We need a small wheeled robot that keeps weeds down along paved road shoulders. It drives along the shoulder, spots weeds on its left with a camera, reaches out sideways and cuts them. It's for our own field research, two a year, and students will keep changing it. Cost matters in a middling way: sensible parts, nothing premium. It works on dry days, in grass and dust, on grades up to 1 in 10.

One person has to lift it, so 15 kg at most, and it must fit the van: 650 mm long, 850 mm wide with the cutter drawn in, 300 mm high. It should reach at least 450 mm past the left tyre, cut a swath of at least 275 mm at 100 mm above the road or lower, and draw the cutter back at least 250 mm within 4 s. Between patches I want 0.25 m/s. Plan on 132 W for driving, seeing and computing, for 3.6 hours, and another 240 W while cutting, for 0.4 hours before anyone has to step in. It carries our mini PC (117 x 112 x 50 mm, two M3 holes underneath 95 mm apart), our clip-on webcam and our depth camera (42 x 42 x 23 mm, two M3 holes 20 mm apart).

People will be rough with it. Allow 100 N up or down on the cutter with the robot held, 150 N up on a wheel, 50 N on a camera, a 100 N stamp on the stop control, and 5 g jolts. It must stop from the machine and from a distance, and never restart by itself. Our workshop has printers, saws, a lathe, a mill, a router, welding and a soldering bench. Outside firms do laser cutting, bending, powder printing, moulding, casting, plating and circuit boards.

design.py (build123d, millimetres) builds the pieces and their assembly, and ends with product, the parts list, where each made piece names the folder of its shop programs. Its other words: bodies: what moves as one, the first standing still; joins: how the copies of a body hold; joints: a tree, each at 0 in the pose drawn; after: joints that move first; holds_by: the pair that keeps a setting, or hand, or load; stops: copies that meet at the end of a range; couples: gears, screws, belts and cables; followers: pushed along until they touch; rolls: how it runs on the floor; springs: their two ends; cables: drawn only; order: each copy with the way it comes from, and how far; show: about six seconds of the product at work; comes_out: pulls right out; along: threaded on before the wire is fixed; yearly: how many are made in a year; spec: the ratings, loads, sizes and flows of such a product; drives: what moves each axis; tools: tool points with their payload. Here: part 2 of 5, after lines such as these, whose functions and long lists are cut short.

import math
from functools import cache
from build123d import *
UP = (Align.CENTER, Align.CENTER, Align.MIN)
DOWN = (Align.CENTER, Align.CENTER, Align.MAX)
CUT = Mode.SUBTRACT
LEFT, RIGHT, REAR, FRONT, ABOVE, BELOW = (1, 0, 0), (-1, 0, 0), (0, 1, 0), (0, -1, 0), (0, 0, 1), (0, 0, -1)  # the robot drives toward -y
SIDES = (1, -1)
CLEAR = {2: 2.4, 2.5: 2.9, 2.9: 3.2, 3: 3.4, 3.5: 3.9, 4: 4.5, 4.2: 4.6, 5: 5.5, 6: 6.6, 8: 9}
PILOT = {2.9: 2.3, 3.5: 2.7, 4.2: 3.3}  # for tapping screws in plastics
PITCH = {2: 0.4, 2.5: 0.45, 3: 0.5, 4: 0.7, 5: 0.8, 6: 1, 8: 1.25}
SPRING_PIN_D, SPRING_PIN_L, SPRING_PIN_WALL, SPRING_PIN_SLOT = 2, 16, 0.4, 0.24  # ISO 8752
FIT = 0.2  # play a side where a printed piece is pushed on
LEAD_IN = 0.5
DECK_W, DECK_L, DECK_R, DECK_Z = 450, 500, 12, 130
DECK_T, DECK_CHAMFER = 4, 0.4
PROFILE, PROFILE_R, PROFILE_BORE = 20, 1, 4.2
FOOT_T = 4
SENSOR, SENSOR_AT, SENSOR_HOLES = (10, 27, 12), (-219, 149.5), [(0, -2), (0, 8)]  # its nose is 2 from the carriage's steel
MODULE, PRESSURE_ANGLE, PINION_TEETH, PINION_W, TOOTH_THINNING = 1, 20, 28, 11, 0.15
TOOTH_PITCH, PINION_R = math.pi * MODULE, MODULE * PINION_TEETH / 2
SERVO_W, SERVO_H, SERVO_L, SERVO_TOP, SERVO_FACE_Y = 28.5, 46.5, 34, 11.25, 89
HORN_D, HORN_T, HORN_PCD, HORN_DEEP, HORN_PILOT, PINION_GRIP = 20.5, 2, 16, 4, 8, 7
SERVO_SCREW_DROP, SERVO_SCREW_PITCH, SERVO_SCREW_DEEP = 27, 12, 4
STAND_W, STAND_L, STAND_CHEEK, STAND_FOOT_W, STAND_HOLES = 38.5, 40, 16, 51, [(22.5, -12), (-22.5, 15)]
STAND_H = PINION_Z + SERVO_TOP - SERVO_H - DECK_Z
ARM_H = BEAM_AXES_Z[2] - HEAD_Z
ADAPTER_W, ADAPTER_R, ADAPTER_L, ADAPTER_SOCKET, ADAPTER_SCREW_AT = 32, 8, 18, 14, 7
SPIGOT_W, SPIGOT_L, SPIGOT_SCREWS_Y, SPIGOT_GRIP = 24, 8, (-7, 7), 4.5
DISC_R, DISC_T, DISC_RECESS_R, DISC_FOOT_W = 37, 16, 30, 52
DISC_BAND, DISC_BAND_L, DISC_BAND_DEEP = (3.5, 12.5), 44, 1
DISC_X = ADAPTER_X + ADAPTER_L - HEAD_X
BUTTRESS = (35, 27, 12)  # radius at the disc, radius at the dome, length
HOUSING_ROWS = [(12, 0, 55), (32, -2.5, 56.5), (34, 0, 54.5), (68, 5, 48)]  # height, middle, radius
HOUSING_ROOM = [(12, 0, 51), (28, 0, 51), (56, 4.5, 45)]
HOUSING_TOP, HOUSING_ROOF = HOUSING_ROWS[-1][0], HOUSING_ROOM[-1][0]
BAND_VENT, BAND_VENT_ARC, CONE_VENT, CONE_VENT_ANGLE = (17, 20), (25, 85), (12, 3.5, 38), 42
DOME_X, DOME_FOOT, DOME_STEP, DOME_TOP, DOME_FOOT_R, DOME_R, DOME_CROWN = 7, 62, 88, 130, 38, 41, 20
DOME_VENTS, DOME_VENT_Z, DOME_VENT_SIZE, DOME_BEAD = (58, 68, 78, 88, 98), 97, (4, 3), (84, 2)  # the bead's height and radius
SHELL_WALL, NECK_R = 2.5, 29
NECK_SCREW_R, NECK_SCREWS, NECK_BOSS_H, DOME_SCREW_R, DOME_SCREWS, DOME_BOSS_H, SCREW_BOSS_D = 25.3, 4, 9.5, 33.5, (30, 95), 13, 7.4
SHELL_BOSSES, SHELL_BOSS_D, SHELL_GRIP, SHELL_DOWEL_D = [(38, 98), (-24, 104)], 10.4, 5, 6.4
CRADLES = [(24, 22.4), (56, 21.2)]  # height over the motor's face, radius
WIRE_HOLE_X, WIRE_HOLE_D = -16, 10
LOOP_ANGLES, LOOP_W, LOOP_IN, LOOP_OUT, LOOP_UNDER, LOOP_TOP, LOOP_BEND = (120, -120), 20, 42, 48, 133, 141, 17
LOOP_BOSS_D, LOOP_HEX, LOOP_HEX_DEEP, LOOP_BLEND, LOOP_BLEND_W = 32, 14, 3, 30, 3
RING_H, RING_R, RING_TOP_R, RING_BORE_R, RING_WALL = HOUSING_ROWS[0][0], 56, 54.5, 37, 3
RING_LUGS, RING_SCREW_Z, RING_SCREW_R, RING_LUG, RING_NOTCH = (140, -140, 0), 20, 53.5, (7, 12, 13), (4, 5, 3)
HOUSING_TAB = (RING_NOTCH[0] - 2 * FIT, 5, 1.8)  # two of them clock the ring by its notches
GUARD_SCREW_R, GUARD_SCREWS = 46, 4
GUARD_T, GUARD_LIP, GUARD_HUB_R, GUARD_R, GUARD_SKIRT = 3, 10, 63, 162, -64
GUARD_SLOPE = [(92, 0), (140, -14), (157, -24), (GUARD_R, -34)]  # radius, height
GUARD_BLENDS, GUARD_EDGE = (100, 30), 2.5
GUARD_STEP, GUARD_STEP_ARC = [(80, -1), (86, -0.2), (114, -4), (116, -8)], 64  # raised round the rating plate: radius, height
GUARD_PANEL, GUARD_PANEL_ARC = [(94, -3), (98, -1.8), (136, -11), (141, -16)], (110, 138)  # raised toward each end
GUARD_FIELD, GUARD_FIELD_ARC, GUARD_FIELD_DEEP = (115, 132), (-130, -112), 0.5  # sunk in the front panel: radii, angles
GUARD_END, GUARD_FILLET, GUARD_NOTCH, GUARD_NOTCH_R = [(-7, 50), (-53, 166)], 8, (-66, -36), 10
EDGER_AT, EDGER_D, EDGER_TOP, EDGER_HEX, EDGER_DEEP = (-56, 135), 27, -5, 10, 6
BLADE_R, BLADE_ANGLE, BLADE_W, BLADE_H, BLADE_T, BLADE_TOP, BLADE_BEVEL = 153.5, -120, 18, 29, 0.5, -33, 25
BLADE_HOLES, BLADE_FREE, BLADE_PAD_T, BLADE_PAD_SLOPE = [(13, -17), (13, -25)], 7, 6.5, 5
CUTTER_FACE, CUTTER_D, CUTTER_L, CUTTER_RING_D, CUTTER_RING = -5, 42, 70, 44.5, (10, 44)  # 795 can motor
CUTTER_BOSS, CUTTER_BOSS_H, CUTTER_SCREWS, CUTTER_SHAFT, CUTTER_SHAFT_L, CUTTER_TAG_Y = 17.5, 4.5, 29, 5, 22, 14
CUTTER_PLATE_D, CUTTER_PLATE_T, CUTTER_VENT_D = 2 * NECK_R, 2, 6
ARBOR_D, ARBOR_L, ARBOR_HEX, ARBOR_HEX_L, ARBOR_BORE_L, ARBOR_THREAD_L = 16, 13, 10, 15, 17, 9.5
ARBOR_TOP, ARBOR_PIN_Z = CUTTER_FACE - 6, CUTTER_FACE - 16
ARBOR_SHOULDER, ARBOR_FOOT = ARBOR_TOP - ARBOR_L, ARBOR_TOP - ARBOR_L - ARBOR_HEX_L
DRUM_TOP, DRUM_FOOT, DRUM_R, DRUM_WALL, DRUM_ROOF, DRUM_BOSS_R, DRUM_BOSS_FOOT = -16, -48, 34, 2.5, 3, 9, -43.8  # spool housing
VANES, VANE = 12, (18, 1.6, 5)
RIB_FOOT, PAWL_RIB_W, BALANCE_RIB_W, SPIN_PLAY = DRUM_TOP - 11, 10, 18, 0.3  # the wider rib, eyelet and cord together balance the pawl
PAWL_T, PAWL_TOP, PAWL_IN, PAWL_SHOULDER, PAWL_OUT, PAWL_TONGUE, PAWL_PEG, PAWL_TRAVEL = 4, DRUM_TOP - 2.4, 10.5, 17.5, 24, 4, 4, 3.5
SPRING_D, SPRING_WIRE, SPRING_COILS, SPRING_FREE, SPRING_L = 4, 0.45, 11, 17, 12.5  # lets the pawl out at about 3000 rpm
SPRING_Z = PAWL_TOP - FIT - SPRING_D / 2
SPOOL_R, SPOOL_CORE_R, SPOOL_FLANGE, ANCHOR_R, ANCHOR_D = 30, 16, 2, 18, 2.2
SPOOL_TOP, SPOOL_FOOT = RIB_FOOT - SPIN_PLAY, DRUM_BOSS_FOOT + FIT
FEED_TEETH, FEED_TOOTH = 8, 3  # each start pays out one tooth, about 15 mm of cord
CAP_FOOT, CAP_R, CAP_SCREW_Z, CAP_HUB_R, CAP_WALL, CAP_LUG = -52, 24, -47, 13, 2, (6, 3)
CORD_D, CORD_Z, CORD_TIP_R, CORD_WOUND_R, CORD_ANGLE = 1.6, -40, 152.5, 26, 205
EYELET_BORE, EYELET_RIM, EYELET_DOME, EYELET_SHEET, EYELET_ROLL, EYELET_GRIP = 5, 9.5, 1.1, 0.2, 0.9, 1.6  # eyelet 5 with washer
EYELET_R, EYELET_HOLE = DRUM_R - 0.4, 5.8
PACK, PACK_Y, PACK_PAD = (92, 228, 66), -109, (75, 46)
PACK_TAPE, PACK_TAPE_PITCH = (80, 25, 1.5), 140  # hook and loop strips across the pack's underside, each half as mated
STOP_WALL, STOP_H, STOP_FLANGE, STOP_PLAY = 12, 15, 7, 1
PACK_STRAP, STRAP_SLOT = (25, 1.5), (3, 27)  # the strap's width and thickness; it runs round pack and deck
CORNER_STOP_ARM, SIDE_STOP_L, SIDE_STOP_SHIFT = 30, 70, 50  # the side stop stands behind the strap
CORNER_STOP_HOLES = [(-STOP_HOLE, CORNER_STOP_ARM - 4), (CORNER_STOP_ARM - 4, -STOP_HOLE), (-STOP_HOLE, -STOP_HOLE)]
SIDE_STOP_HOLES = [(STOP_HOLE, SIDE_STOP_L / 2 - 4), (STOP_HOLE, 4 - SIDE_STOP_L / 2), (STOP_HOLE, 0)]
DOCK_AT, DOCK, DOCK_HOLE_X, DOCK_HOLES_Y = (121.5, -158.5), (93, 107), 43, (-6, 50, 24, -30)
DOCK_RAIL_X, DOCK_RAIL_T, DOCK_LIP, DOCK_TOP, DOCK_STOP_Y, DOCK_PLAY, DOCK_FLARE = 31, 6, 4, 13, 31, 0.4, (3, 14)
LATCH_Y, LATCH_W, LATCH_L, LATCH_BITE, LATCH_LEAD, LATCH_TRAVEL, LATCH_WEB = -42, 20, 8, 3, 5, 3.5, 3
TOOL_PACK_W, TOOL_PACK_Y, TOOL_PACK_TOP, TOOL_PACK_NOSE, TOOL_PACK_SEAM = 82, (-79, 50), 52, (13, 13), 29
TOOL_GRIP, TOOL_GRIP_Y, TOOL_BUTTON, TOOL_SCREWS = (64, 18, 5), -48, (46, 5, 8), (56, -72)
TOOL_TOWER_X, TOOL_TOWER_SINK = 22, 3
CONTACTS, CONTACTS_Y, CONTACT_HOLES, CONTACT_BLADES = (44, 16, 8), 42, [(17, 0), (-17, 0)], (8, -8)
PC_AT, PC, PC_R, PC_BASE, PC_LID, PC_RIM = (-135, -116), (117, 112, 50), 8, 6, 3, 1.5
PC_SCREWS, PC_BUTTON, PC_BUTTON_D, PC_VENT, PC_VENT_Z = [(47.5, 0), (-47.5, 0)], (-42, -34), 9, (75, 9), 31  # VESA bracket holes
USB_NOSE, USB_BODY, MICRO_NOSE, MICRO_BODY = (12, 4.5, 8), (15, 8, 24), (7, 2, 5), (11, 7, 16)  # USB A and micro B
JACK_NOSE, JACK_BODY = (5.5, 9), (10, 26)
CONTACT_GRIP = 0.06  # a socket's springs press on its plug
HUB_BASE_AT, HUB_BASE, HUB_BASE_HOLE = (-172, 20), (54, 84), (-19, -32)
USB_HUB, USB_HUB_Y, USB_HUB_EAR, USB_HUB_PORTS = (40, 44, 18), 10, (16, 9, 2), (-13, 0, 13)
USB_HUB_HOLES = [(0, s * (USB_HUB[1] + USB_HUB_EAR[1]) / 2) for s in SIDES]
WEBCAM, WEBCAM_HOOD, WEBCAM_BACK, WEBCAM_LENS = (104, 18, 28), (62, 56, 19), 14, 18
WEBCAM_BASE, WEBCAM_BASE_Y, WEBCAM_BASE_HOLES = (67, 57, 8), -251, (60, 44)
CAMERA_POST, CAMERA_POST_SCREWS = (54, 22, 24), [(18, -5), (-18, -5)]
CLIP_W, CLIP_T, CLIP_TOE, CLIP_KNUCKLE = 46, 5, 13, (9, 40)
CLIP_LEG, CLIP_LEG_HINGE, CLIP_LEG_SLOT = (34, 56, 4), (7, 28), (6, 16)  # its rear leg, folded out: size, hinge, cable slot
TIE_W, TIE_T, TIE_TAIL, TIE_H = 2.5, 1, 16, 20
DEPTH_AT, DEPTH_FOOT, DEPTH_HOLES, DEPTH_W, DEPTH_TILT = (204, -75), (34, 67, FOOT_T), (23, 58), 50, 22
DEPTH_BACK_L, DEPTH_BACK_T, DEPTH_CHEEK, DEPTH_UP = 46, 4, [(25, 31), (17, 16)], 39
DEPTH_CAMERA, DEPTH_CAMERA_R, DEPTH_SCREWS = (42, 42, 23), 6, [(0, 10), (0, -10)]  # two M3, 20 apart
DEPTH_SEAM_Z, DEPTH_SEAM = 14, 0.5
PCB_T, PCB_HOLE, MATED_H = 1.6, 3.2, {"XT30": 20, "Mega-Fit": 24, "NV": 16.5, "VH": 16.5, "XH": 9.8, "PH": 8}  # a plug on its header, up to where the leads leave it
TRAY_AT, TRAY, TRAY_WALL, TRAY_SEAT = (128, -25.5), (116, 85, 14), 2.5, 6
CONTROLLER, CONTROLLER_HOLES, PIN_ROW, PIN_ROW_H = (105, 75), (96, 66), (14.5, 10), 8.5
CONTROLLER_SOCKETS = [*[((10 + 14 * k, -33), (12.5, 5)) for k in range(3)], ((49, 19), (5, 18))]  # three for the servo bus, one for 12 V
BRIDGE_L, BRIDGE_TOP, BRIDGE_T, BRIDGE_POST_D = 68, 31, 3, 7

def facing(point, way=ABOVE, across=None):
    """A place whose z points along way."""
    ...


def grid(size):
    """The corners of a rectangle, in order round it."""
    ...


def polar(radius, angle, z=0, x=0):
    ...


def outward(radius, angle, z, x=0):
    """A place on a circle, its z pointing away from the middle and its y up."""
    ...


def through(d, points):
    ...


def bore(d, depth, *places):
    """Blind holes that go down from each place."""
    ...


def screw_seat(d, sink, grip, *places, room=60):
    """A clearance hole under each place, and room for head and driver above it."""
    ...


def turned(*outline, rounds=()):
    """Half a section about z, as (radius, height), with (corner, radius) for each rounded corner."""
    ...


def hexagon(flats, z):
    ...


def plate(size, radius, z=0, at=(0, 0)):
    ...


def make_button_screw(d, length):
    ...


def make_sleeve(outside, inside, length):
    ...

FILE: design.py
def make_pinion():
    alpha = math.radians(PRESSURE_ANGLE)
    base, root, tip = PINION_R * math.cos(alpha), PINION_R - 1.25 * MODULE, PINION_R + MODULE

    def flank(radius, side):
        roll = math.acos(base / max(radius, base))
        angle = (TOOTH_PITCH / 2 - TOOTH_THINNING) / (2 * PINION_R) + math.tan(alpha) - alpha - math.tan(roll) + roll
        return polar(radius, side * math.degrees(angle))[:2]

    with BuildSketch() as tooth:
        with BuildLine():
            for side in SIDES:
                ThreePointArc(flank(base, side), flank(PINION_R, side), flank(tip, side))
            Line(flank(tip, 1), flank(tip, -1))
            Polyline(flank(base, 1), flank(root - 1, 1), flank(root - 1, -1), flank(base, -1))
        make_face()
    with BuildPart() as pinion:
        with BuildSketch():
            Circle(root)
            with PolarLocations(0, PINION_TEETH):
                add(tooth.sketch)
        extrude(amount=PINION_W)
        screw_seat(2, 4.4, PINION_GRIP, *PINION_SEATS)
        Hole((HORN_PILOT + FIT) / 2)
    return pinion.part


def make_servo():
    with BuildPart() as servo:
        extrude(plate((SERVO_W, SERVO_H), 3, at=(0, SERVO_TOP - SERVO_H / 2)), -SERVO_L)
        chamfer(servo.edges().group_by(Axis.Z)[0], 1)
        bore(HORN_D + 0.4, HORN_DEEP - HORN_T + 0.2, (0, 0, 0))
        bore(8.1, 10, (0, 0, 0))
        bore(2.5, SERVO_SCREW_DEEP, *SERVO_SEATS)
        bore(2.5, 3, *[facing((x, SERVO_TOP, z - SERVO_L / 2), REAR) for x, z in grid((16, SERVO_SCREW_PITCH))])
        bore(4.4, 2, *[facing((x, y + SERVO_TOP - SERVO_H / 2, -SERVO_L), BELOW) for x, y in grid((22, 40))])  # case screws
        with Locations((0, -SERVO_H / 2, -SERVO_L), (0, 8, -SERVO_L)):
            Box(10, 4, 3, mode=CUT)  # bus socket and lamp
    return servo.part


def make_servo_horn():
    with BuildPart() as horn:
        with Locations((0, 0, HORN_T)):
            Cylinder(HORN_D / 2, HORN_DEEP, align=DOWN)
            Cylinder(HORN_PILOT / 2, 10, align=DOWN)
            Cylinder(HORN_PILOT / 2, HORN_T, align=UP)  # centres the pinion
        through(2, HORN_HOLES)
    return horn.part


def make_servo_stand():
    with BuildPart() as stand:
        extrude(plate((STAND_FOOT_W, STAND_L), 1), FOOT_T)
        Box(STAND_W, STAND_L, STAND_H + STAND_CHEEK, align=UP)
        with Locations((0, 0, STAND_H)):
            Box(SERVO_W + FIT, STAND_L, STAND_CHEEK, align=UP, mode=CUT)
        chamfer(stand.edges().filter_by(Axis.Y).group_by(Axis.Z)[-1], 2 * LEAD_IN)
        through(CLEAR[3], STAND_HOLES)
        bore(CLEAR[2.5], STAND_W, *[facing((STAND_W / 2, seat.position.Y - STAND_PLACE.position.Y, seat.position.Z - DECK_Z), LEFT)
                                    for seat in SERVO_SCREWS[:2]])
    return stand.part


def make_home_sensor():
    with BuildPart() as sensor:
        extrude(plate(SENSOR, 1), SENSOR[2])
        through(PCB_HOLE, SENSOR_HOLES)
    return sensor.part


# ================================================================ Cutter head

def make_head_adapter():
    with BuildPart() as adapter:
        extrude(plate((ADAPTER_W, ADAPTER_W), ADAPTER_R), ADAPTER_L)
        extrude(plate((SPIGOT_W, SPIGOT_W), 4, ADAPTER_L), SPIGOT_L)
        chamfer(adapter.edges().group_by(Axis.Z)[-1], LEAD_IN)
        Box(PROFILE + 2 * FIT, PROFILE + 2 * FIT, ADAPTER_SOCKET, align=UP, mode=CUT)
        chamfer(adapter.faces().sort_by(Axis.Z)[0].inner_wires()[0].edges(), LEAD_IN)
        screw_seat(4, 8.4, ADAPTER_W / 2, *ADAPTER_SEATS)
        bore(PILOT[4.2], SPIGOT_L + ADAPTER_L - ADAPTER_SOCKET - 1.6, *[(y, 0, ADAPTER_L + SPIGOT_L) for y in SPIGOT_SCREWS_Y])
    return adapter.part


def circles(rows):
    sections = []
    for z, x, radius in rows:
        with BuildSketch(Plane.XY.offset(z)) as section:
            with Locations((x, 0)):
                Circle(radius)
        sections.append(section.sketch)
    return sections


def make_head_housing():
    disc_face = Plane((DISC_X, 0, ARM_H), REAR, LEFT)
    with BuildPart() as disc:
        with BuildSketch(disc_face):
            Circle(DISC_R)
            Rectangle(DISC_FOOT_W, ARM_H - HOUSING_ROWS[1][0] + 2, align=(Align.CENTER, Align.MAX))
        extrude(amount=DISC_T)
        fillet([e for e in disc.edges().filter_by(GeomType.CIRCLE)], 2)
        with Locations(disc_face.offset(DISC_T)):
            Cone(*BUTTRESS, align=UP)
        with BuildSketch(disc_face):
            Circle(DISC_RECESS_R)
            Circle(DISC_RECESS_R - 6, mode=CUT)
        extrude(amount=2, mode=CUT)
        with BuildSketch(disc_face.offset(DISC_BAND[0])):  # sunk band of the angle scale
            Circle(DISC_R + 1)
            Circle(DISC_R - DISC_BAND_DEEP, mode=CUT)
            Rectangle(DISC_BAND_L, DISC_R + 2, align=(Align.CENTER, Align.MIN), mode=Mode.INTERSECT)
        extrude(amount=DISC_BAND[1] - DISC_BAND[0], mode=CUT)
        with Locations((DOME_X, 0, HOUSING_TOP)):
            Cylinder(DOME_R + 1, DOME_TOP, align=UP, mode=CUT)
    with BuildPart() as housing:
        loft(circles(HOUSING_ROWS), ruled=True)
        fillet(housing.edges().group_by(Axis.Z)[-1], 1)
        add(disc.part)
        with Locations(*[outward(RING_TOP_R - RING_NOTCH[2] / 2 + FIT, angle, RING_H) for angle in RING_LUGS[:2]]):
            Box(*HOUSING_TAB, align=UP)
        loft(circles(HOUSING_ROOM), ruled=True, mode=CUT)
        Cylinder(NECK_R + FIT, HOUSING_TOP, align=UP, mode=CUT)
        revolve(turned((0, DOME_FOOT), (DOME_FOOT_R + FIT, DOME_FOOT), (DOME_FOOT_R + FIT, HOUSING_TOP - 1),
                       (DOME_FOOT_R + 1, HOUSING_TOP + 0.1), (0, HOUSING_TOP + 0.1)).moved(Location((DOME_X, 0, 0))),
                Axis((DOME_X, 0, 0), ABOVE), mode=CUT)
        with BuildSketch(disc_face):
            RectangleRounded(SPIGOT_W + 2 * FIT, SPIGOT_W + 2 * FIT, 4)
        extrude(amount=SPIGOT_L, mode=CUT)
        screw_seat(4.2, 9, SPIGOT_GRIP, *SPIGOT_SEATS, room=DISC_T)
        screw_seat(2.9, 6.4, HOUSING_TOP - HOUSING_ROOF, *LOOP_SEATS, room=20)
        screw_seat(2.9, 6.4, DOME_FOOT - HOUSING_ROOF, *DOME_SEATS, room=20)
        screw_seat(2.9, 6.4, 5, *RING_SEATS)
        for side in SIDES:  # air slots
            groove = turned((RING_BORE_R, BAND_VENT[0]), (GUARD_HUB_R, BAND_VENT[0]), (GUARD_HUB_R, BAND_VENT[1]),
                            (RING_BORE_R, BAND_VENT[1]))
            revolve(groove.rotate(Axis.Z, min(side * a for a in BAND_VENT_ARC)), Axis.Z, BAND_VENT_ARC[1] - BAND_VENT_ARC[0], mode=CUT)
            with BuildSketch(Plane(outward(RING_BORE_R, side * CONE_VENT_ANGLE, CONE_VENT[2]))):
                SlotOverall(*CONE_VENT[:2])
            extrude(amount=30, mode=CUT)
    return housing.part


def dome(wall):
    foot, wide, top = DOME_FOOT_R - wall, DOME_R - wall, DOME_TOP - wall
    with BuildPart() as body:
        revolve(turned((0, DOME_FOOT + wall), (foot, DOME_FOOT + wall), (foot, DOME_STEP + wall / 2), (wide, DOME_STEP + 4 + wall / 2),
                       (wide, top), (0, top), rounds=[(4, DOME_CROWN - wall)]), Axis.Z)
    return body.part.moved(Location((DOME_X, 0, 0)))


@cache
def motor_shell():
    """Both halves as one: dome, neck, cradle ribs, bosses and vents."""
    with BuildPart() as room:
        add(dome(SHELL_WALL))
        with Locations((0, 0, CUTTER_FACE)):
            Cylinder(NECK_R - SHELL_WALL, DOME_STEP - CUTTER_FACE, align=UP)
        for z, radius in CRADLES:
            with BuildSketch(Plane.XY.offset(CUTTER_FACE + z)):
                Circle(2 * DOME_R)
                Circle(radius, mode=CUT)
                with PolarLocations(radius, 4, 45):
                    Rectangle(6, 14, mode=CUT)  # air passes the ribs here
            extrude(amount=2, mode=CUT)
        with Locations(*[facing((x, 0, z), REAR) for x, z in SHELL_BOSSES]):
            Cylinder(SHELL_BOSS_D / 2, 4 * DOME_R, mode=CUT)
        for points, foot, high in ((NECK_HOLES, CUTTER_FACE, NECK_BOSS_H), (DOME_HOLES, DOME_FOOT, DOME_BOSS_H)):
            with Locations(*at(Location(), points, foot)):
                Cylinder(SCREW_BOSS_D / 2, high, align=UP, mode=CUT)
    with BuildPart() as shell:
        add(dome(0))
        with Locations((DOME_X, 0, DOME_BEAD[0])):
            Torus(DOME_FOOT_R - LEAD_IN, DOME_BEAD[1])
        with Locations((0, 0, CUTTER_FACE)):
            Cylinder(NECK_R, DOME_FOOT - CUTTER_FACE, align=UP)
        add(room.part, mode=CUT)
        bore(PILOT[2.9], NECK_BOSS_H, *beneath(Location(), NECK_HOLES, CUTTER_FACE))
        bore(PILOT[2.9], DOME_BOSS_H, *beneath(Location(), DOME_HOLES, DOME_FOOT))
        bore(WIRE_HOLE_D, 2 * SHELL_WALL, (WIRE_HOLE_X, 0, DOME_TOP))
        with Locations(*[outward(DOME_R, side * angle, DOME_VENT_Z, DOME_X) for side in SIDES for angle in DOME_VENTS]):
            Box(*DOME_VENT_SIZE, 3 * SHELL_WALL, mode=CUT)
    return shell.part


def make_front_shell():
    with BuildPart() as half:
        add(motor_shell())
        split(bisect_by=Plane.XZ, keep=Keep.TOP)
        with Locations(*[facing((x, 0, z), REAR) for x, z in SHELL_BOSSES]):
            Cone(SHELL_DOWEL_D / 2, SHELL_DOWEL_D / 2 - FIT, 2, align=UP)
        screw_seat(3.5, 7.2, SHELL_GRIP + 2, *SHELL_SEATS)
    return half.part


def make_rear_shell():
    with BuildPart() as half:
        add(motor_shell())
        split(bisect_by=Plane.XZ, keep=Keep.BOTTOM)
        seams = [facing((x, 0, z), FRONT) for x, z in SHELL_BOSSES]
        bore(SHELL_DOWEL_D + FIT, 2 + FIT, *seams)
        bore(PILOT[3.5], 14, *seams)
    return half.part


def make_head_loop():
    outline = [(0, DOME_TOP), (LOOP_BOSS_D / 2 - LOOP_BLEND_W, DOME_TOP), (LOOP_BOSS_D / 2, LOOP_UNDER), (LOOP_IN, LOOP_UNDER),
               (LOOP_IN, HOUSING_TOP), (LOOP_OUT, HOUSING_TOP),
               (LOOP_OUT, LOOP_TOP), (0, LOOP_TOP)]
    with BuildSketch() as plan:
        Circle(LOOP_BOSS_D / 2)
        with Locations(*[Rotation(0, 0, angle) for angle in LOOP_ANGLES]):
            Rectangle(LOOP_OUT + 1, LOOP_W, align=(Align.MIN, Align.CENTER))
        fillet([v for v in plan.vertices() if v.X > -LOOP_W / 2 and 1 < abs(v.Y) < LOOP_BOSS_D], LOOP_BLEND)
    with BuildPart() as loop:
        revolve(turned(*outline, rounds=[(3, LOOP_BEND), (6, LOOP_BEND + 5)]), Axis.Z)
        extrude(plan.sketch, LOOP_TOP + 1, mode=Mode.INTERSECT)
        back = [f for f in loop.faces() if f.geom_type != GeomType.PLANE
                and f.normal_at().dot(Vector(f.center().X, f.center().Y, 0).normalized()) > 0.6
                and math.hypot(f.center().X, f.center().Y) > LOOP_BOSS_D]
        rim = [e for f in (*back, loop.faces().sort_by(Axis.Z)[-1]) for e in f.edges()]
        fillet([e for e in rim if rim.count(e) == 1 and e.center().Z > HOUSING_TOP + 1], 1.5)
        bore(PILOT[2.9], 14, *[facing(polar((LOOP_IN + LOOP_OUT) / 2, angle, HOUSING_TOP), BELOW) for angle in LOOP_ANGLES])
        extrude(hexagon(LOOP_HEX, LOOP_TOP), -LOOP_HEX_DEEP, mode=CUT)
        Hole(CLEAR[5] / 2)
    return loop.part


def make_head_ring():
    spigot, inner = HOUSING_ROOM[0][2] - FIT, RING_BORE_R + RING_WALL
    with BuildPart() as ring:
        revolve(turned((RING_BORE_R, 0), (RING_R, 0), (RING_TOP_R, RING_H), (spigot, RING_H), (spigot, RING_H + 2.5),
                       (spigot - LEAD_IN, RING_H + 3), (spigot - 2, RING_H + 3),
                       (spigot - 2, RING_WALL), (inner, RING_WALL), (inner, RING_H), (RING_BORE_R, RING_H)), Axis.Z)
        with PolarLocations(GUARD_SCREW_R, GUARD_SCREWS, 360 / GUARD_SCREWS / 4):
            Box(spigot - inner + 3, 9, RING_H, align=UP)
        for angle in RING_LUGS:
            lug = turned((spigot - RING_LUG[0], 1), (spigot, 1), (spigot, RING_H + RING_LUG[2] - 1), (spigot - 1, RING_H + RING_LUG[2]),
                         (spigot - RING_LUG[0], RING_H + RING_LUG[2]))
            revolve(lug.rotate(Axis.Z, angle - RING_LUG[1] / 2), Axis.Z, RING_LUG[1])
        with Locations(*[outward(RING_TOP_R, angle, RING_H - RING_NOTCH[1] / 2) for angle in RING_LUGS[:2]]):
            Box(*RING_NOTCH, mode=CUT)
        bore(PILOT[2.9], 12, *RING_SEATS)
        bore(PILOT[3.5], RING_H + GUARD_T, *GUARD_SEATS)
    return ring.part


def guard_plan(inset):
    (x0, y0), (x1, y1) = GUARD_END
    with BuildSketch() as plan:
        Circle(GUARD_HUB_R - inset)
        Polygon((x0 - inset, y0), (x1 - inset, y1), (-GUARD_R - 5, y1), (-GUARD_R - 5, -y1), (x1 - inset, -y1), (x0 - inset, -y0),
                align=None)
        fillet([v for v in plan.vertices() if v.X < 0 and abs(v.Y) < GUARD_HUB_R and abs(v.Y) > 1], GUARD_FILLET + inset)
    return plan.sketch.moved(Location((0, 0, 1)))


def under_guard(drop, inset):
    """All that lies under the guard's top, lowered by drop, and inside its skirt."""
    slope = [(min(radius, GUARD_R - inset - (len(GUARD_SLOPE) - 1 - k)), z - drop) for k, (radius, z) in enumerate(GUARD_SLOPE)]
    return turned((0, -drop), *slope, (GUARD_R - inset, GUARD_SKIRT), (0, GUARD_SKIRT), rounds=enumerate(GUARD_BLENDS, 1))


def make_guard():
    with BuildPart() as hollow:
        revolve(under_guard(GUARD_T, GUARD_T), Axis.Z)
        extrude(guard_plan(GUARD_T), GUARD_SKIRT - 2, mode=Mode.INTERSECT)
    with BuildPart() as pad:  # set back from the blade's edge, and sloping away from it
        with BuildSketch(Plane(BLADE * facing((0, 0, 0), FRONT, LEFT))):
            Polygon((BLADE_FREE, 0), (BLADE_W + 1, 0), (BLADE_W + 1, -BLADE_PAD_T), (BLADE_FREE - BLADE_PAD_SLOPE, -BLADE_PAD_T), align=None)
        extrude(amount=BLADE_TOP - GUARD_SKIRT, dir=BELOW)
    with BuildPart() as guard:
        revolve(under_guard(0, 0), Axis.Z)
        extrude(guard_plan(0), GUARD_SKIRT - 2, mode=Mode.INTERSECT)
        fillet([e for e in guard.edges() if e.center().Z > GUARD_SLOPE[2][1] and e.center().X > GUARD_END[1][0]], GUARD_EDGE)
        revolve(turned(*GUARD_STEP).rotate(Axis.Z, 180 - GUARD_STEP_ARC / 2), Axis.Z, GUARD_STEP_ARC)
        for side in SIDES:
            revolve(turned(*GUARD_PANEL).rotate(Axis.Z, min(side * a for a in GUARD_PANEL_ARC)), Axis.Z, GUARD_PANEL_ARC[1] - GUARD_PANEL_ARC[0])
        (r0, z0), (r1, z1) = GUARD_PANEL[1:3]
        floor = [(r, z0 + (z1 - z0) * (r - r0) / (r1 - r0) - GUARD_FIELD_DEEP) for r in GUARD_FIELD]
        field = turned(*floor, *[(r, 0) for r in reversed(GUARD_FIELD)])
        revolve(field.rotate(Axis.Z, GUARD_FIELD_ARC[0]), Axis.Z, GUARD_FIELD_ARC[1] - GUARD_FIELD_ARC[0], mode=CUT)
        with Locations((*EDGER_AT, EDGER_TOP)):
            Cylinder(EDGER_D / 2, 2 * GUARD_LIP, align=DOWN)
        add(hollow.part, mode=CUT)
        revolve(under_guard(GUARD_LIP, GUARD_T + 0.1), Axis.Z, mode=CUT)
        with BuildSketch(Plane.XZ):
            with Locations(GUARD_NOTCH):
                RectangleRounded(GUARD_R, GUARD_R, GUARD_NOTCH_R, align=(Align.MIN, Align.MAX))
        extrude(amount=2 * GUARD_R, both=True, mode=CUT)
        Hole(RING_BORE_R)
        through(CLEAR[3.5], [seat.position for seat in GUARD_SEATS])
        with BuildSketch(Plane((*EDGER_AT, EDGER_TOP))):  # socket of the edging wheel
            Circle(EDGER_D / 2 - 2)
            RegularPolygon(EDGER_HEX / 2 + 2, 6, major_radius=False, mode=CUT)
            with PolarLocations(EDGER_D / 4, 6):
                Rectangle(EDGER_D / 2, 1.4, mode=CUT)
            RegularPolygon(EDGER_HEX / 2, 6, major_radius=False)
        extrude(amount=-EDGER_DEEP, mode=CUT)
        add(pad.part)
        bore(PILOT[2.9], BLADE_PAD_T + BLADE_T, *BLADE_SEATS)
    return guard.part


def blade_outline():
    with BuildSketch() as outline:
        Rectangle(BLADE_W, BLADE_H, align=(Align.MIN, Align.MAX))
        with Locations(*BLADE_HOLES):
            Circle(CLEAR[2.9] / 2, mode=CUT)
    return outline.sketch


def make_cord_blade():
    run = BLADE_T / math.tan(math.radians(BLADE_BEVEL))
    with BuildPart() as blade:
        extrude(blade_outline(), BLADE_T)
        with BuildSketch(Plane.XZ):
            Polygon((0, 0), (run, BLADE_T), (0, BLADE_T), align=None)
        extrude(amount=BLADE_H, mode=CUT)
    return blade.part

def make_cutter_motor():
    with BuildPart() as motor:
        Cylinder(CUTTER_D / 2, CUTTER_L, align=UP)
        fillet(motor.edges().filter_by(GeomType.CIRCLE), 1)
        with Locations((0, 0, CUTTER_RING[0])):
            Cylinder(CUTTER_RING_D / 2, CUTTER_RING[1] - CUTTER_RING[0], align=UP)  # flux ring
        Cylinder(CUTTER_BOSS / 2, CUTTER_BOSS_H, align=DOWN)
        with Locations((0, 0, CUTTER_L)):
            Cylinder(CUTTER_BOSS / 2, 3, align=UP)  # rear bearing
        with Locations(*[(0, s * CUTTER_TAG_Y, CUTTER_L) for s in SIDES]):
            Box(4.8, 0.6, 6, align=UP)
        with Locations(*[(s * CUTTER_D / 2, 0, CUTTER_RING[1] + 6) for s in SIDES]):
            Box(8, 16, 8, mode=CUT)  # windows at the brushes
        bore(4, 6, *[facing((x, y, 0), BELOW) for x, y in CUTTER_HOLES])
        bore(CUTTER_VENT_D, 3, *[facing((x, y, 0), BELOW) for x, y in CUTTER_VENTS])
        bore(CUTTER_SHAFT + 0.1, CUTTER_L, facing((0, 0, -CUTTER_BOSS_H), BELOW))
    return motor.part


def make_cutter_shaft():
    with BuildPart() as shaft:
        with Locations((0, 0, -CUTTER_SHAFT_L)):
            Cylinder(CUTTER_SHAFT / 2, CUTTER_SHAFT_L + CUTTER_L - CUTTER_BOSS_H - 0.5, align=UP)
        chamfer(shaft.edges().group_by(Axis.Z)[0], 0.3)
        bore(SPRING_PIN_D, ARBOR_D, rise(-CUTTER_FACE) * ARBOR_PIN)
    return shaft.part


def make_cutter_plate():
    with BuildPart() as cutter_plate:
        Cylinder(CUTTER_PLATE_D / 2, CUTTER_PLATE_T, align=UP)
        through(CLEAR[2.9], NECK_HOLES)
        Hole((CUTTER_BOSS + 0.3) / 2)
        through(CLEAR[4], CUTTER_HOLES)
        through(CUTTER_VENT_D, CUTTER_VENTS)
    return cutter_plate.part


def make_arbor():
    with BuildPart() as arbor:
        revolve(turned((0, ARBOR_SHOULDER), (ARBOR_D / 2, ARBOR_SHOULDER), (ARBOR_D / 2, ARBOR_TOP - LEAD_IN), (ARBOR_D / 2 - LEAD_IN, ARBOR_TOP),
                       (0, ARBOR_TOP)), Axis.Z)
        extrude(hexagon(ARBOR_HEX, ARBOR_FOOT), ARBOR_HEX_L)
        chamfer(arbor.edges().group_by(Axis.Z)[0], 0.3)
        Hole((5 - PITCH[5]) / 2)
        bore(CUTTER_SHAFT, ARBOR_BORE_L, (0, 0, ARBOR_TOP))
        with Locations((0, 0, ARBOR_TOP)):
            Cone(CUTTER_SHAFT / 2, CUTTER_SHAFT / 2 + 0.3, 0.3, align=DOWN, mode=CUT)
        bore(5, ARBOR_THREAD_L, facing((0, 0, ARBOR_FOOT), BELOW))
        bore(SPRING_PIN_D, ARBOR_D, ARBOR_PIN)
    return arbor.part


def make_spool_housing():
    ceiling, inner = DRUM_TOP - DRUM_ROOF, DRUM_R - DRUM_WALL
    with BuildPart() as drum:
        revolve(turned((0, DRUM_TOP), (DRUM_R, DRUM_TOP), (DRUM_R, DRUM_FOOT), (inner, DRUM_FOOT), (inner, ceiling), (CAP_HUB_R, ceiling),
                       (CAP_HUB_R, RIB_FOOT), (DRUM_BOSS_R, RIB_FOOT), (DRUM_BOSS_R, DRUM_BOSS_FOOT + 1), (DRUM_BOSS_R - 1, DRUM_BOSS_FOOT),
                       (0, DRUM_BOSS_FOOT), rounds=[(1, 2)]), Axis.Z)
        with Locations((0, 0, DRUM_TOP)):
            with PolarLocations(inner - VANE[0] / 2, VANES, 180 / VANES):
                Box(*VANE, align=UP)
        with BuildSketch(Plane.XY.offset(RIB_FOOT)):
            Rectangle(DRUM_R, BALANCE_RIB_W, align=(Align.MIN, Align.CENTER))
            Rectangle(DRUM_R, PAWL_RIB_W, align=(Align.MAX, Align.CENTER))
            Circle(inner + 1, mode=Mode.INTERSECT)
        extrude(amount=ceiling - RIB_FOOT)
        with Locations((-PAWL_IN, 0, PAWL_TOP + FIT)):  # the pawl's way, opposite the eyelet
            Box(PAWL_OUT + PAWL_TRAVEL - PAWL_IN, PAWL_T + 2 * FIT, PAWL_TOP + FIT - RIB_FOOT, align=(Align.MAX, Align.CENTER, Align.MAX), mode=CUT)
        bore(SPRING_D + 2 * FIT, SPRING_L, facing((-PAWL_SHOULDER, 0, SPRING_Z), LEFT))
        pilot = (ARBOR_D + FIT) / 2  # centres the drum on the arbor, and shuts its pin in
        revolve(turned((0, DRUM_TOP), (pilot + LEAD_IN, DRUM_TOP), (pilot, DRUM_TOP - LEAD_IN), (pilot, ARBOR_SHOULDER), (0, ARBOR_SHOULDER)),
                Axis.Z, mode=CUT)
        extrude(hexagon(ARBOR_HEX + FIT, ARBOR_SHOULDER), -ARBOR_HEX_L - LEAD_IN, mode=CUT)
        Hole(CLEAR[5] / 2)
        with Locations(*[(0, s * DRUM_R, DRUM_FOOT) for s in SIDES]):  # for the cap's lugs
            Box(CAP_LUG[0] + 2 * FIT, 4 * DRUM_WALL, CAP_LUG[1], align=UP, mode=CUT)
        bore(EYELET_HOLE, DRUM_WALL, facing((EYELET_R, 0, CORD_Z), LEFT))
        bore(EYELET_RIM + 1, DRUM_WALL, facing((EYELET_R, 0, CORD_Z), RIGHT),
             facing((EYELET_R - EYELET_GRIP, 0, CORD_Z), LEFT))  # flat seats for the eyelet and its washer
    return drum.part


def make_feed_pawl():
    """At rest its peg holds one of the spool's inner teeth; thrown outward at speed, one of the outer."""
    foot, peg = RIB_FOOT + FIT / 2, PAWL_OUT - PAWL_PEG
    tip, tongue = SPOOL_TOP - PAWL_PEG + LEAD_IN, foot + PAWL_TONGUE
    with BuildPart() as pawl:
        with BuildSketch():
            Polygon((PAWL_IN, PAWL_TOP), (PAWL_IN, foot), (peg, foot), (peg, tip), (PAWL_OUT, tip), (PAWL_OUT, tongue), (PAWL_SHOULDER, tongue),
                    (PAWL_SHOULDER, PAWL_TOP), align=None)
        extrude(amount=PAWL_T / 2, both=True)
    return pawl.part


def make_spool():
    """The cord's pull turns it, half a tooth each time that the pawl crosses the groove in its top."""
    hole, floor, roof = DRUM_BOSS_R + SPIN_PLAY, SPOOL_FOOT + SPOOL_FLANGE, SPOOL_TOP - PAWL_PEG - SPOOL_FLANGE
    inner, outer = PAWL_OUT - PAWL_PEG - LEAD_IN, PAWL_OUT + PAWL_TRAVEL + LEAD_IN
    with BuildSketch(Plane.XY.offset(SPOOL_TOP)) as groove:
        Circle(outer)
        Circle(inner, mode=CUT)
        for start, tooth_from, tooth_to in ((180, inner - 1, inner + PAWL_TRAVEL - LEAD_IN), (180 + 180 / FEED_TEETH, outer - PAWL_TRAVEL, outer)):
            with PolarLocations(tooth_from, FEED_TEETH, start):
                with Locations((0, -PAWL_T / 2)):
                    Rectangle(tooth_to - tooth_from, FEED_TOOTH, align=(Align.MIN, Align.MAX), mode=CUT)
    with BuildPart() as spool:
        revolve(turned((hole, SPOOL_TOP), (SPOOL_R, SPOOL_TOP), (SPOOL_R, roof), (SPOOL_CORE_R, roof), (SPOOL_CORE_R, floor), (SPOOL_R, floor),
                       (SPOOL_R, SPOOL_FOOT), (hole, SPOOL_FOOT)), Axis.Z)
        extrude(groove.sketch, -PAWL_PEG, mode=CUT)
        bore(ANCHOR_D, SPOOL_FLANGE, (-ANCHOR_R, 0, floor))  # the cord's end is hooked into this hole
    return spool.part


def make_spool_cap():
    rim, spigot = DRUM_FOOT - SPIN_PLAY, DRUM_R - DRUM_WALL - SPIN_PLAY
    with BuildPart() as cap:
        revolve(turned((0, CAP_FOOT), (CAP_R, CAP_FOOT), (DRUM_R, rim - CAP_WALL), (DRUM_R, rim), (spigot, rim), (spigot, rim + CAP_WALL),
                       (spigot - CAP_WALL, rim + CAP_WALL), (spigot - CAP_WALL, rim), (CAP_R, CAP_FOOT + CAP_WALL),
                       (CAP_HUB_R, CAP_FOOT + CAP_WALL), (CAP_HUB_R, DRUM_BOSS_FOOT), (0, DRUM_BOSS_FOOT)), Axis.Z)
        with Locations(*[(0, s * (spigot + 0.5), rim) for s in SIDES]):
            Box(CAP_LUG[0], 2 * CAP_WALL, CAP_LUG[1], align=UP)
        screw_seat(5, 10, 6, facing((0, 0, CAP_SCREW_Z), BELOW))
    return cap.part


def make_eyelet():
    """As set: a domed flange outside the spool housing, and the tube's end rolled over the washer inside it."""
    wide, back = (EYELET_RIM - EYELET_BORE) / 4, -EYELET_GRIP - EYELET_SHEET
    with BuildPart() as eyelet:
        with BuildSketch(Plane.XZ):
            with Locations((EYELET_BORE / 2 + wide, 0)):
                Ellipse(wide, EYELET_DOME)
                Ellipse(wide - EYELET_SHEET, EYELET_DOME - EYELET_SHEET, mode=CUT)
                Rectangle(2 * EYELET_RIM, EYELET_RIM, align=DOWN[1:], mode=CUT)
        revolve(axis=Axis.Z)
        with BuildSketch(Plane.XZ):
            with Locations(((EYELET_BORE + EYELET_ROLL) / 2, back)):
                Circle(EYELET_ROLL / 2)
                Circle(EYELET_ROLL / 2 - 0.8 * EYELET_SHEET, mode=CUT)
                Rectangle(2 * EYELET_RIM, EYELET_RIM, align=UP[1:], mode=CUT)
            with Locations((EYELET_BORE / 2, back)):
                Rectangle(EYELET_SHEET, -back, align=Align.MIN)
        revolve(axis=Axis.Z)
    return eyelet.part


def make_eyelet_washer():
    with BuildPart() as washer:
        with Locations((0, 0, -EYELET_GRIP)):
            Cylinder(EYELET_RIM / 2, EYELET_SHEET, align=DOWN)
        Hole(EYELET_BORE / 2 + EYELET_SHEET + 0.05)
    return washer.part


def make_pawl_spring():
    return make_sleeve(SPRING_D, SPRING_D - 2 * SPRING_WIRE, SPRING_L)


def make_cord():
    with BuildPart() as cord:
        with Locations((0, 0, SPOOL_FOOT + SPOOL_FLANGE)):
            Cylinder(CORD_WOUND_R, SPOOL_TOP - PAWL_PEG - SPOOL_FOOT - 2 * SPOOL_FLANGE, align=UP)
        Hole(SPOOL_CORE_R)
    return cord.part


def make_cord_end():
    with BuildPart() as end:
        with Locations(facing((CORD_TIP_R, 0, CORD_Z), LEFT)):
            Cylinder(CORD_D / 2, CORD_TIP_R - CORD_WOUND_R, align=DOWN)
    return end.part


# ================================================================ Batteries

def make_main_pack():
    with BuildPart() as pack:
        Box(*PACK, align=UP)
        fillet(pack.edges(), 3)
        with BuildSketch(Plane((0, -PACK[1] / 2, PACK[2] / 2), LEFT, FRONT)):  # the shrink sleeve ends on the end pad
            RectangleRounded(*PACK_PAD, 18)
        extrude(amount=-1, mode=CUT)
    return pack.part


def make_pack_tape():
    with BuildPart() as tape:
        Box(*PACK_TAPE, align=UP)
    return tape.part


def make_pack_strap():
    """As drawn tight round the pack and the deck."""
    wide, thick = PACK_STRAP
    high = DECK_T + 2 * PACK_TAPE[2] + PACK[2]
    with BuildPart() as strap:
        with BuildSketch(Plane.XZ):
            with Locations((0, high / 2 - DECK_T)):
                RectangleRounded(PACK[0] + 2 * thick, high + 2 * thick, thick)
                Rectangle(PACK[0], high, mode=CUT)
        extrude(amount=wide / 2, both=True)
    return strap.part


def make_corner_stop():
    with BuildPart() as stop:
        for reach, height in ((STOP_WALL + STOP_FLANGE, FOOT_T), (STOP_WALL, STOP_H)):
            with BuildSketch():
                Polygon((-reach, -reach), (CORNER_STOP_ARM, -reach), (CORNER_STOP_ARM, 0), (0, 0), (0, CORNER_STOP_ARM),
                        (-reach, CORNER_STOP_ARM), align=None)
            extrude(amount=height)
        chamfer(stop.edges().group_by(Axis.Z)[-1], LEAD_IN)
        through(CLEAR[3], CORNER_STOP_HOLES)
    return stop.part


def make_side_stop():
    with BuildPart() as stop:
        for reach, height in ((STOP_WALL + STOP_FLANGE, FOOT_T), (STOP_WALL, STOP_H)):
            Box(reach, SIDE_STOP_L, height, align=(Align.MIN, Align.CENTER, Align.MIN))
        chamfer(stop.edges().group_by(Axis.Z)[-1], LEAD_IN)
        through(CLEAR[3], SIDE_STOP_HOLES)
    return stop.part


def make_battery_dock():
    front, x = -DOCK[1] / 2, DOCK_RAIL_X
    with BuildPart() as dock:
        extrude(plate(DOCK, 1), FOOT_T)
        for s in SIDES:
            with BuildSketch(Plane.XZ.offset(-DOCK_STOP_Y - 4)):  # rail with a sloping lip
                Polygon(*[(s * u, z) for u, z in ((x, 0), (x + DOCK_RAIL_T, 0), (x + DOCK_RAIL_T, DOCK_TOP), (x - DOCK_LIP, DOCK_TOP),
                                                  (x - DOCK_LIP, DOCK_TOP - 1), (x, DOCK_TOP - 1 - DOCK_LIP))], align=None)
            extrude(amount=DOCK_STOP_Y + 4 - front, dir=FRONT)
            with Locations((s * (x - DOCK_LIP / 2), DOCK_STOP_Y + 2, 0)):
                Box(DOCK_LIP + 2, 4, DOCK_TOP, align=UP)  # end stop
        with BuildSketch(Plane.XY.offset(FOOT_T)):  # flared mouth
            Polygon((-x - DOCK_FLARE[0], front), (x + DOCK_FLARE[0], front), (x - DOCK_LIP, front + DOCK_FLARE[1]),
                    (DOCK_LIP - x, front + DOCK_FLARE[1]), align=None)
        extrude(amount=DOCK_TOP, mode=CUT)
        with BuildSketch(Plane.YZ):  # ramp that lifts the battery's latch
            Polygon((front, FOOT_T - LATCH_BITE), (front + LATCH_LEAD, FOOT_T), (front, FOOT_T), align=None)
        extrude(amount=x + DOCK_FLARE[0], both=True, mode=CUT)
        with Locations((0, LATCH_Y + LATCH_L / 2, 0)):  # oblong window that the latch drops into
            Box(LATCH_W + 4 * DOCK_PLAY, LATCH_L + 2 * DOCK_PLAY, FOOT_T, align=UP, mode=CUT)
        through(CLEAR[3], [(s * DOCK_HOLE_X, y) for s in SIDES for y in DOCK_HOLES_Y] + [(u, CONTACTS_Y + v) for u, v in CONTACT_HOLES])
    return dock.part


def battery_latch(play, lift):
    """Button, web and catch, grown by play and drawn out by lift."""
    front, foot, tip, rear = TOOL_PACK_Y[0], DOCK_TOP + 0.5 - play, FOOT_T - LATCH_BITE, LATCH_Y + LATCH_L + play
    with BuildPart() as latch:
        with Locations((0, front - play, foot)):
            Box(TOOL_BUTTON[0] + 2 * play, TOOL_BUTTON[1] + 2 * play, TOOL_BUTTON[2] + 2 * play + lift, align=(Align.CENTER, Align.MIN, Align.MIN))
        with BuildSketch(Plane.YZ):
            top = foot + LATCH_WEB + 2 * play + lift
            Polygon((front + 1, foot), (LATCH_Y - play, foot), (LATCH_Y - play, tip), (rear - LATCH_LEAD, tip), (rear, FOOT_T - play), (rear, top),
                    (front + 1, top), align=None)
        extrude(amount=LATCH_W / 2 + play, both=True)
    return latch.part


def make_battery_latch():
    """Sprung inside the battery; a finger lifts the button to free it."""
    return battery_latch(0, 0)


def make_tool_battery():
    (front, rear), (back, drop), wide, foot = TOOL_PACK_Y, TOOL_PACK_NOSE, TOOL_PACK_W / 2, DOCK_RAIL_X - DOCK_PLAY
    with BuildPart() as pack:
        with BuildSketch(Plane.XY.offset(DOCK_TOP + 0.3)) as outline:
            with BuildLine():
                Polyline((-wide, rear - 4), (-wide, front + back), (10 - wide, front), (wide - 10, front), (wide, front + back),
                         (wide, rear - 4))
                ThreePointArc((wide, rear - 4), (0, rear), (-wide, rear - 4))
            make_face()
        extrude(amount=TOOL_PACK_TOP - DOCK_TOP - 0.3, dir=ABOVE)
        chamfer(pack.edges().group_by(Axis.Z)[-1], 2.5)
        with BuildSketch(Plane.YZ):
            Polygon((front, TOOL_PACK_TOP - drop), (front + back, TOOL_PACK_TOP - 4), (front + 3 * back, TOOL_PACK_TOP + 0.5),
                    (front, TOOL_PACK_TOP + 0.5), align=None)
        extrude(amount=wide, both=True, mode=CUT)
        extrude(plate(TOOL_GRIP, 7, TOOL_PACK_TOP + 1, (0, TOOL_GRIP_Y)), -TOOL_GRIP[2] - 1, taper=20, mode=CUT)  # finger grip
        extrude(plate((60, 52), 3, TOOL_PACK_TOP, (0, -8)), -0.4, mode=CUT)  # rating panel
        with BuildSketch(Plane.XY.offset(TOOL_PACK_SEAM)):  # seam between the case's halves
            add(outline.sketch_local)
            offset(outline.sketch_local, -LEAD_IN, mode=CUT)
        extrude(amount=0.8, mode=CUT)
        case_screws = [(s * TOOL_SCREWS[0] / 2, TOOL_SCREWS[1], TOOL_PACK_TOP - drop) for s in SIDES]
        with Locations(*case_screws):
            Cylinder(3.5, drop, align=UP, mode=CUT)
            add(make_button_screw(3, 6))
        towers = [(s * TOOL_TOWER_X, rear - 3, TOOL_PACK_TOP - 2) for s in SIDES]
        with Locations(*towers):
            Cylinder(4, 20, align=DOWN)
        with Locations(*[(x, y, z - TOOL_TOWER_SINK) for x, y, z in towers]):
            Cylinder(3.1, 2 * TOOL_TOWER_SINK, align=UP, mode=CUT)
            add(make_button_screw(3, 6))
        with BuildSketch(Plane.XZ.offset(-DOCK_STOP_Y)):  # slide foot
            flank = [(foot, FOOT_T), (foot, DOCK_TOP - 1 - DOCK_LIP), (foot - DOCK_LIP, DOCK_TOP - 1), (foot - DOCK_LIP, DOCK_TOP + 1)]
            Polygon(*flank, *[(-u, z) for u, z in reversed(flank)], align=None)
        extrude(amount=DOCK_STOP_Y - front - back, dir=FRONT)
        add(battery_latch(FIT, LATCH_TRAVEL - FIT), mode=CUT)
        with Locations(*[(x, DOCK_STOP_Y, FOOT_T + CONTACTS[2] / 2) for x in CONTACT_BLADES]):
            Box(1, 26, 6, mode=CUT)
    return pack.part


def make_dock_contacts():
    with BuildPart() as contacts:
        extrude(plate(CONTACTS, 1), CONTACTS[2])
        screw_seat(3, 6, 4, *[(x, y, 4) for x, y in CONTACT_HOLES])
        with Locations(*[(x, -CONTACTS[1] / 2 - 7, CONTACTS[2] / 2) for x in CONTACT_BLADES]):
            Box(1, 14, 5)
    return contacts.part


# ================================================================ Computer and cameras

def socket(nose, *places):
    with Locations(*places):
        Box(nose[0], nose[1] - CONTACT_GRIP, nose[2], align=DOWN, mode=CUT)


def make_computer_case():
    with BuildPart() as case:
        extrude(plate(PC, PC_R, PC_BASE), PC[2] - PC_BASE - 1)
        chamfer(case.edges().group_by(Axis.Z)[-1], 1)
        extrude(plate((PC[0] - 2 * PC_RIM, PC[1] - 2 * PC_RIM), PC_R - PC_RIM, PC[2]), -PC_LID, mode=CUT)
        with Locations(facing((0, -PC[1] / 2, PC_VENT_Z), FRONT, LEFT)):
            Box(*PC_VENT, 4, align=DOWN, mode=CUT)
        socket(USB_NOSE, *PC_PORTS)
        bore(JACK_NOSE[0] - CONTACT_GRIP, JACK_NOSE[1], PC_JACK)
    return case.part


def make_computer_base():
    with BuildPart() as base:
        extrude(plate((PC[0] - 2, PC[1] - 2), PC_R - 1), PC_BASE)
        bore(3, 5, *[facing((x, y, 0), BELOW) for x, y in PC_SCREWS])
    return base.part


def make_computer_lid():
    with BuildPart() as lid:
        extrude(plate((PC[0] - 2 * PC_RIM, PC[1] - 2 * PC_RIM), PC_R - PC_RIM, PC[2]), -PC_LID)
        chamfer(lid.edges().group_by(Axis.Z)[-1], 0.6)
        through(PC_BUTTON_D, [PC_BUTTON])
    return lid.part


def make_computer_button():
    with BuildPart() as button:
        Cylinder(PC_BUTTON_D / 2, PC_LID + 0.3, align=UP)
        chamfer(button.edges().group_by(Axis.Z)[-1], 0.3)
    return button.part


def make_computer_grille():
    with BuildPart() as grille:
        Box(*PC_VENT, 3, align=UP)
        with Locations((0, 0, 3)):
            with GridLocations(5, 0, 14, 1):
                Box(3, PC_VENT[1] - 3, 3, mode=CUT)
    return grille.part


@cache
def make_flat_plug(nose, body):
    with BuildPart() as plug:
        extrude(plate(body, 2), body[2])
        chamfer(plug.edges().group_by(Axis.Z)[-1], 1.5)
        Box(*nose, align=DOWN)
    return plug.part


def make_power_plug():
    with BuildPart() as plug:
        revolve(turned((0, -JACK_NOSE[1]), (JACK_NOSE[0] / 2, -JACK_NOSE[1]), (JACK_NOSE[0] / 2, 0), (JACK_BODY[0] / 2, 0),
                       (JACK_BODY[0] / 2, JACK_BODY[1] - 6), (3.5, JACK_BODY[1]), (0, JACK_BODY[1])), Axis.Z)
    return plug.part


def make_hub_base():
    with BuildPart() as base:
        extrude(plate(HUB_BASE, 2), FOOT_T)
        through(CLEAR[3], [HUB_BASE_HOLE] + [(x, y + USB_HUB_Y) for x, y in USB_HUB_HOLES])
    return base.part


def make_usb_hub():
    with BuildPart() as hub:
        extrude(plate(USB_HUB, 3), USB_HUB[2])
        chamfer(hub.edges().group_by(Axis.Z)[-1], 1)
        extrude(plate((USB_HUB_EAR[0], USB_HUB[1] + 2 * USB_HUB_EAR[1]), 3), USB_HUB_EAR[2])
        through(CLEAR[3], USB_HUB_HOLES)
        socket(USB_NOSE, *HUB_PORTS)
    return hub.part


def make_webcam_base():
    with BuildPart() as base:
        extrude(plate(WEBCAM_BASE, 1.5), WEBCAM_BASE[2])
        through(CLEAR[3], grid(WEBCAM_BASE_HOLES))
        through(CLEAR[3.5], CAMERA_POST_SCREWS)
    return base.part


def make_camera_post():
    with BuildPart() as post:
        extrude(plate(CAMERA_POST, 1), CAMERA_POST[2])
        bore(PILOT[3.5], 14, *[facing((x, y, 0), BELOW) for x, y in CAMERA_POST_SCREWS])
    return post.part


def make_webcam():
    (wide, deep, high), (root, mouth, reach) = WEBCAM, WEBCAM_HOOD
    with BuildPart() as camera:
        with BuildSketch(Plane.XY.offset(-high / 2)):
            with BuildLine():
                ThreePointArc((8 - wide / 2, deep / 2 - 2), (0, WEBCAM_BACK), (wide / 2 - 8, deep / 2 - 2))
                for s in SIDES:
                    ThreePointArc((s * (wide / 2 - 8), deep / 2 - 2), (s * wide / 2, -2), (s * (wide / 2 - 6), -deep / 2))
                Polyline((6 - wide / 2, -deep / 2), (-root / 2, -deep / 2 - 2), (-mouth / 2 - 2, -reach), (mouth / 2 + 2, -reach),
                         (root / 2, -deep / 2 - 2), (wide / 2 - 6, -deep / 2))
            make_face()
        extrude(amount=high, dir=ABOVE)
        with BuildSketch(Plane.XZ):
            RectangleRounded(wide + 1, high, high / 2 - 2)
        extrude(amount=wide, both=True, mode=Mode.INTERSECT)
        with BuildSketch(Plane.YZ):  # the back falls away behind a crease
            Polygon((5, high / 2), (WEBCAM_BACK + 1, high / 2 - 6), (WEBCAM_BACK + 1, high / 2), align=None)
        extrude(amount=wide, both=True, mode=CUT)
        with Locations(facing((0, -reach, 0), FRONT)):
            Cone(WEBCAM_LENS / 4, WEBCAM_LENS / 2, 4, align=DOWN, mode=CUT)
        with Locations(facing((0, 0, -high / 2), LEFT)):
            Cylinder(CLIP_KNUCKLE[0] / 2, CLIP_KNUCKLE[1], mode=CUT)
        with Locations((0, 0, -high / 2)):
            Box(CLIP_KNUCKLE[1], CLIP_KNUCKLE[0], 1, mode=CUT)
    return camera.part


def make_webcam_clip():
    deep, high = CAMERA_POST[1] / 2, CAMERA_POST[2]
    knuckle = (WEBCAM_PLACE * Location((0, 0, -WEBCAM[2] / 2))).position - CAMERA_POST_PLACE.position
    with BuildPart() as clip:
        with BuildSketch(Plane.YZ):
            Polygon((-deep, 0.5), (-deep, high), (deep, high), (deep, 6), (deep + CLIP_T, 6), (deep + CLIP_T, high + CLIP_T),
                    (-deep - CLIP_T, high + CLIP_T),
                    (-deep - CLIP_T, high - 7), (2 - deep - CLIP_TOE, 5), (-deep - CLIP_TOE, 5), (-deep - CLIP_TOE, 0.5), align=None)
        extrude(amount=CLIP_W / 2, both=True)
        with Locations(facing(knuckle, LEFT)):
            Cylinder(CLIP_KNUCKLE[0] / 2, CLIP_KNUCKLE[1])
        with Locations((0, knuckle.Y, high + 1)):
            Box(CLIP_KNUCKLE[1], 4, knuckle.Z - high - 1, align=UP)
        leg_z = high + CLIP_T - CLIP_LEG[2]
        extrude(plate(CLIP_LEG, 3, leg_z, (0, deep + CLIP_LEG[1] / 2 + 1)), CLIP_LEG[2])
        with Locations(facing((0, deep + CLIP_LEG_HINGE[1], leg_z + CLIP_LEG[2] / 2), LEFT)):
            Cylinder(CLIP_LEG_HINGE[0] / 2, CLIP_LEG[0] + 2)
        with Locations((0, deep + CLIP_LEG_HINGE[1], leg_z)):
            Box(*CLIP_LEG_SLOT, 2 * CLIP_LEG_HINGE[0], mode=CUT)
    return clip.part


def make_cable_tie():
    wide, deep = CAMERA_POST[0], CAMERA_POST[1] + 2 * CLIP_T
    with BuildPart() as tie:
        extrude(plate((wide + 2 * TIE_T, deep + 2 * TIE_T), TIE_T + 3), TIE_W)
        extrude(plate((wide, deep), 3), TIE_W, mode=CUT)
        with Locations((wide / 2 + 2.5, 4 - deep / 2, TIE_W / 2)):
            Box(5, 4, 4)
            Box(TIE_TAIL, TIE_T, TIE_W, align=(Align.MIN, Align.CENTER, Align.CENTER))
    return tie.part


def make_depth_bracket():
    wide, _, foot = DEPTH_FOOT
    lean = math.radians(DEPTH_TILT)
    top = (1 - wide / 2 + DEPTH_BACK_L * math.sin(lean), foot + DEPTH_BACK_L * math.cos(lean))
    with BuildPart() as bracket:
        extrude(plate(DEPTH_FOOT, 1), foot)
        with BuildSketch(Plane.XZ):
            Polygon((1 - wide / 2, foot), (wide / 2, foot), *reversed(DEPTH_CHEEK),
                    (top[0] + DEPTH_BACK_T * math.cos(lean), top[1] - DEPTH_BACK_T * math.sin(lean)), top, align=None)
        extrude(amount=DEPTH_W / 2, both=True)
        with Locations(DEPTH_SEAT):
            Box(DEPTH_CAMERA[0] + 2 * FIT, DEPTH_CAMERA[1] + 2 * FIT, 2 * DEPTH_CAMERA[2], align=UP, mode=CUT)
        bore(CLEAR[3], DEPTH_BACK_T + 1, *[DEPTH_SEAT * Location((x, y, 0)) for x, y in DEPTH_SCREWS])
        through(CLEAR[3], grid(DEPTH_HOLES))
    return bracket.part


def make_depth_camera():
    with BuildPart() as camera:
        extrude(plate(DEPTH_CAMERA, DEPTH_CAMERA_R), DEPTH_CAMERA[2])
        chamfer(camera.edges().group_by(Axis.Z)[0], 2)
        extrude(plate((DEPTH_CAMERA[0] - 3, DEPTH_CAMERA[1] - 3), DEPTH_CAMERA_R - 1.5, DEPTH_CAMERA[2]), -1, mode=CUT)
        with BuildSketch(Plane.XY.offset(DEPTH_SEAM_Z)):  # seam between the case's halves
            Rectangle(DEPTH_CAMERA[0] + 1, DEPTH_CAMERA[1] + 1)
            RectangleRounded(DEPTH_CAMERA[0] - DEPTH_SEAM, DEPTH_CAMERA[1] - DEPTH_SEAM, DEPTH_CAMERA_R, mode=CUT)
        extrude(amount=DEPTH_SEAM, mode=CUT)
        bore(3, 5, *[facing((x, y, 0), BELOW) for x, y in DEPTH_SCREWS])
        with Locations((-DEPTH_CAMERA[0] / 2, 0, 6)):
            with GridLocations(0, 6, 1, 5):
                Box(2, 3, 5, mode=CUT)  # cooling slots
        socket(MICRO_NOSE, DEPTH_PORT)
    return camera.part


def make_depth_window():
    with BuildPart() as window:
        extrude(plate((DEPTH_CAMERA[0] - 3, DEPTH_CAMERA[1] - 3), DEPTH_CAMERA_R - 1.5, DEPTH_CAMERA[2]), -1)
        bore(9, 0.4, *[(0, s * 9, DEPTH_CAMERA[2]) for s in SIDES])  # the two lenses
    return window.part


# ================================================================ Electrics

def make_controller_tray():
    with BuildPart() as tray:
        extrude(plate(TRAY, 2), TRAY[2])
        extrude(plate((TRAY[0] - 2 * TRAY_WALL, TRAY[1] - 2 * TRAY_WALL), 1, TRAY_WALL), TRAY[2], mode=CUT)
        with Locations(*grid(CONTROLLER_HOLES)):
            Cylinder(BRIDGE_POST_D / 2, TRAY_SEAT, align=UP)
        through(CLEAR[3], grid(CONTROLLER_HOLES))
        with Locations((TRAY[0] / 2, 0, TRAY_SEAT)):
            Box(3 * TRAY_WALL, MICRO_BODY[0] + 2, TRAY[2], align=UP, mode=CUT)  # for the USB plug
    return tray.part


def make_controller():
    chips = [((24, 14), (14, 20, 1.6)), ((28, -18), (12, 12, 6)), ((42, -19), (8, 8, 7)), ((16, -20), (8, 8, 7)), ((22, 30), (12, 8, 4)),
             ((38, 12), (6, 8, 1.6)),
             ((-8, 0), (20, 20, 1.6)), ((-30, 14), (13, 13, 7)), ((-30, -12), (13, 13, 7)), (PIN_ROW, (2.6, 50, PIN_ROW_H)),
             ((CONTROLLER[0] / 2 - 3, 0), (6, 9, 5))]
    with BuildPart() as board:
        extrude(plate(CONTROLLER, 2), PCB_T)
        through(PCB_HOLE, grid(CONTROLLER_HOLES))
        for (x, y), size in chips:
            with Locations((x, y, PCB_T)):
                Box(*size, align=UP)
        socket(MICRO_NOSE, CONTROLLER_PORT)
    return board.part


def make_controller_sockets():
    with BuildPart() as sockets:
        for (x, y), (wide, deep) in CONTROLLER_SOCKETS:
            with Locations((x, y, PCB_T)):
                Box(wide, deep, 6, align=UP)
            with Locations((x, y, PCB_T + 2)):
                Box(wide - 1.6, deep - 1.6, 4, align=UP, mode=CUT)
    return sockets.part
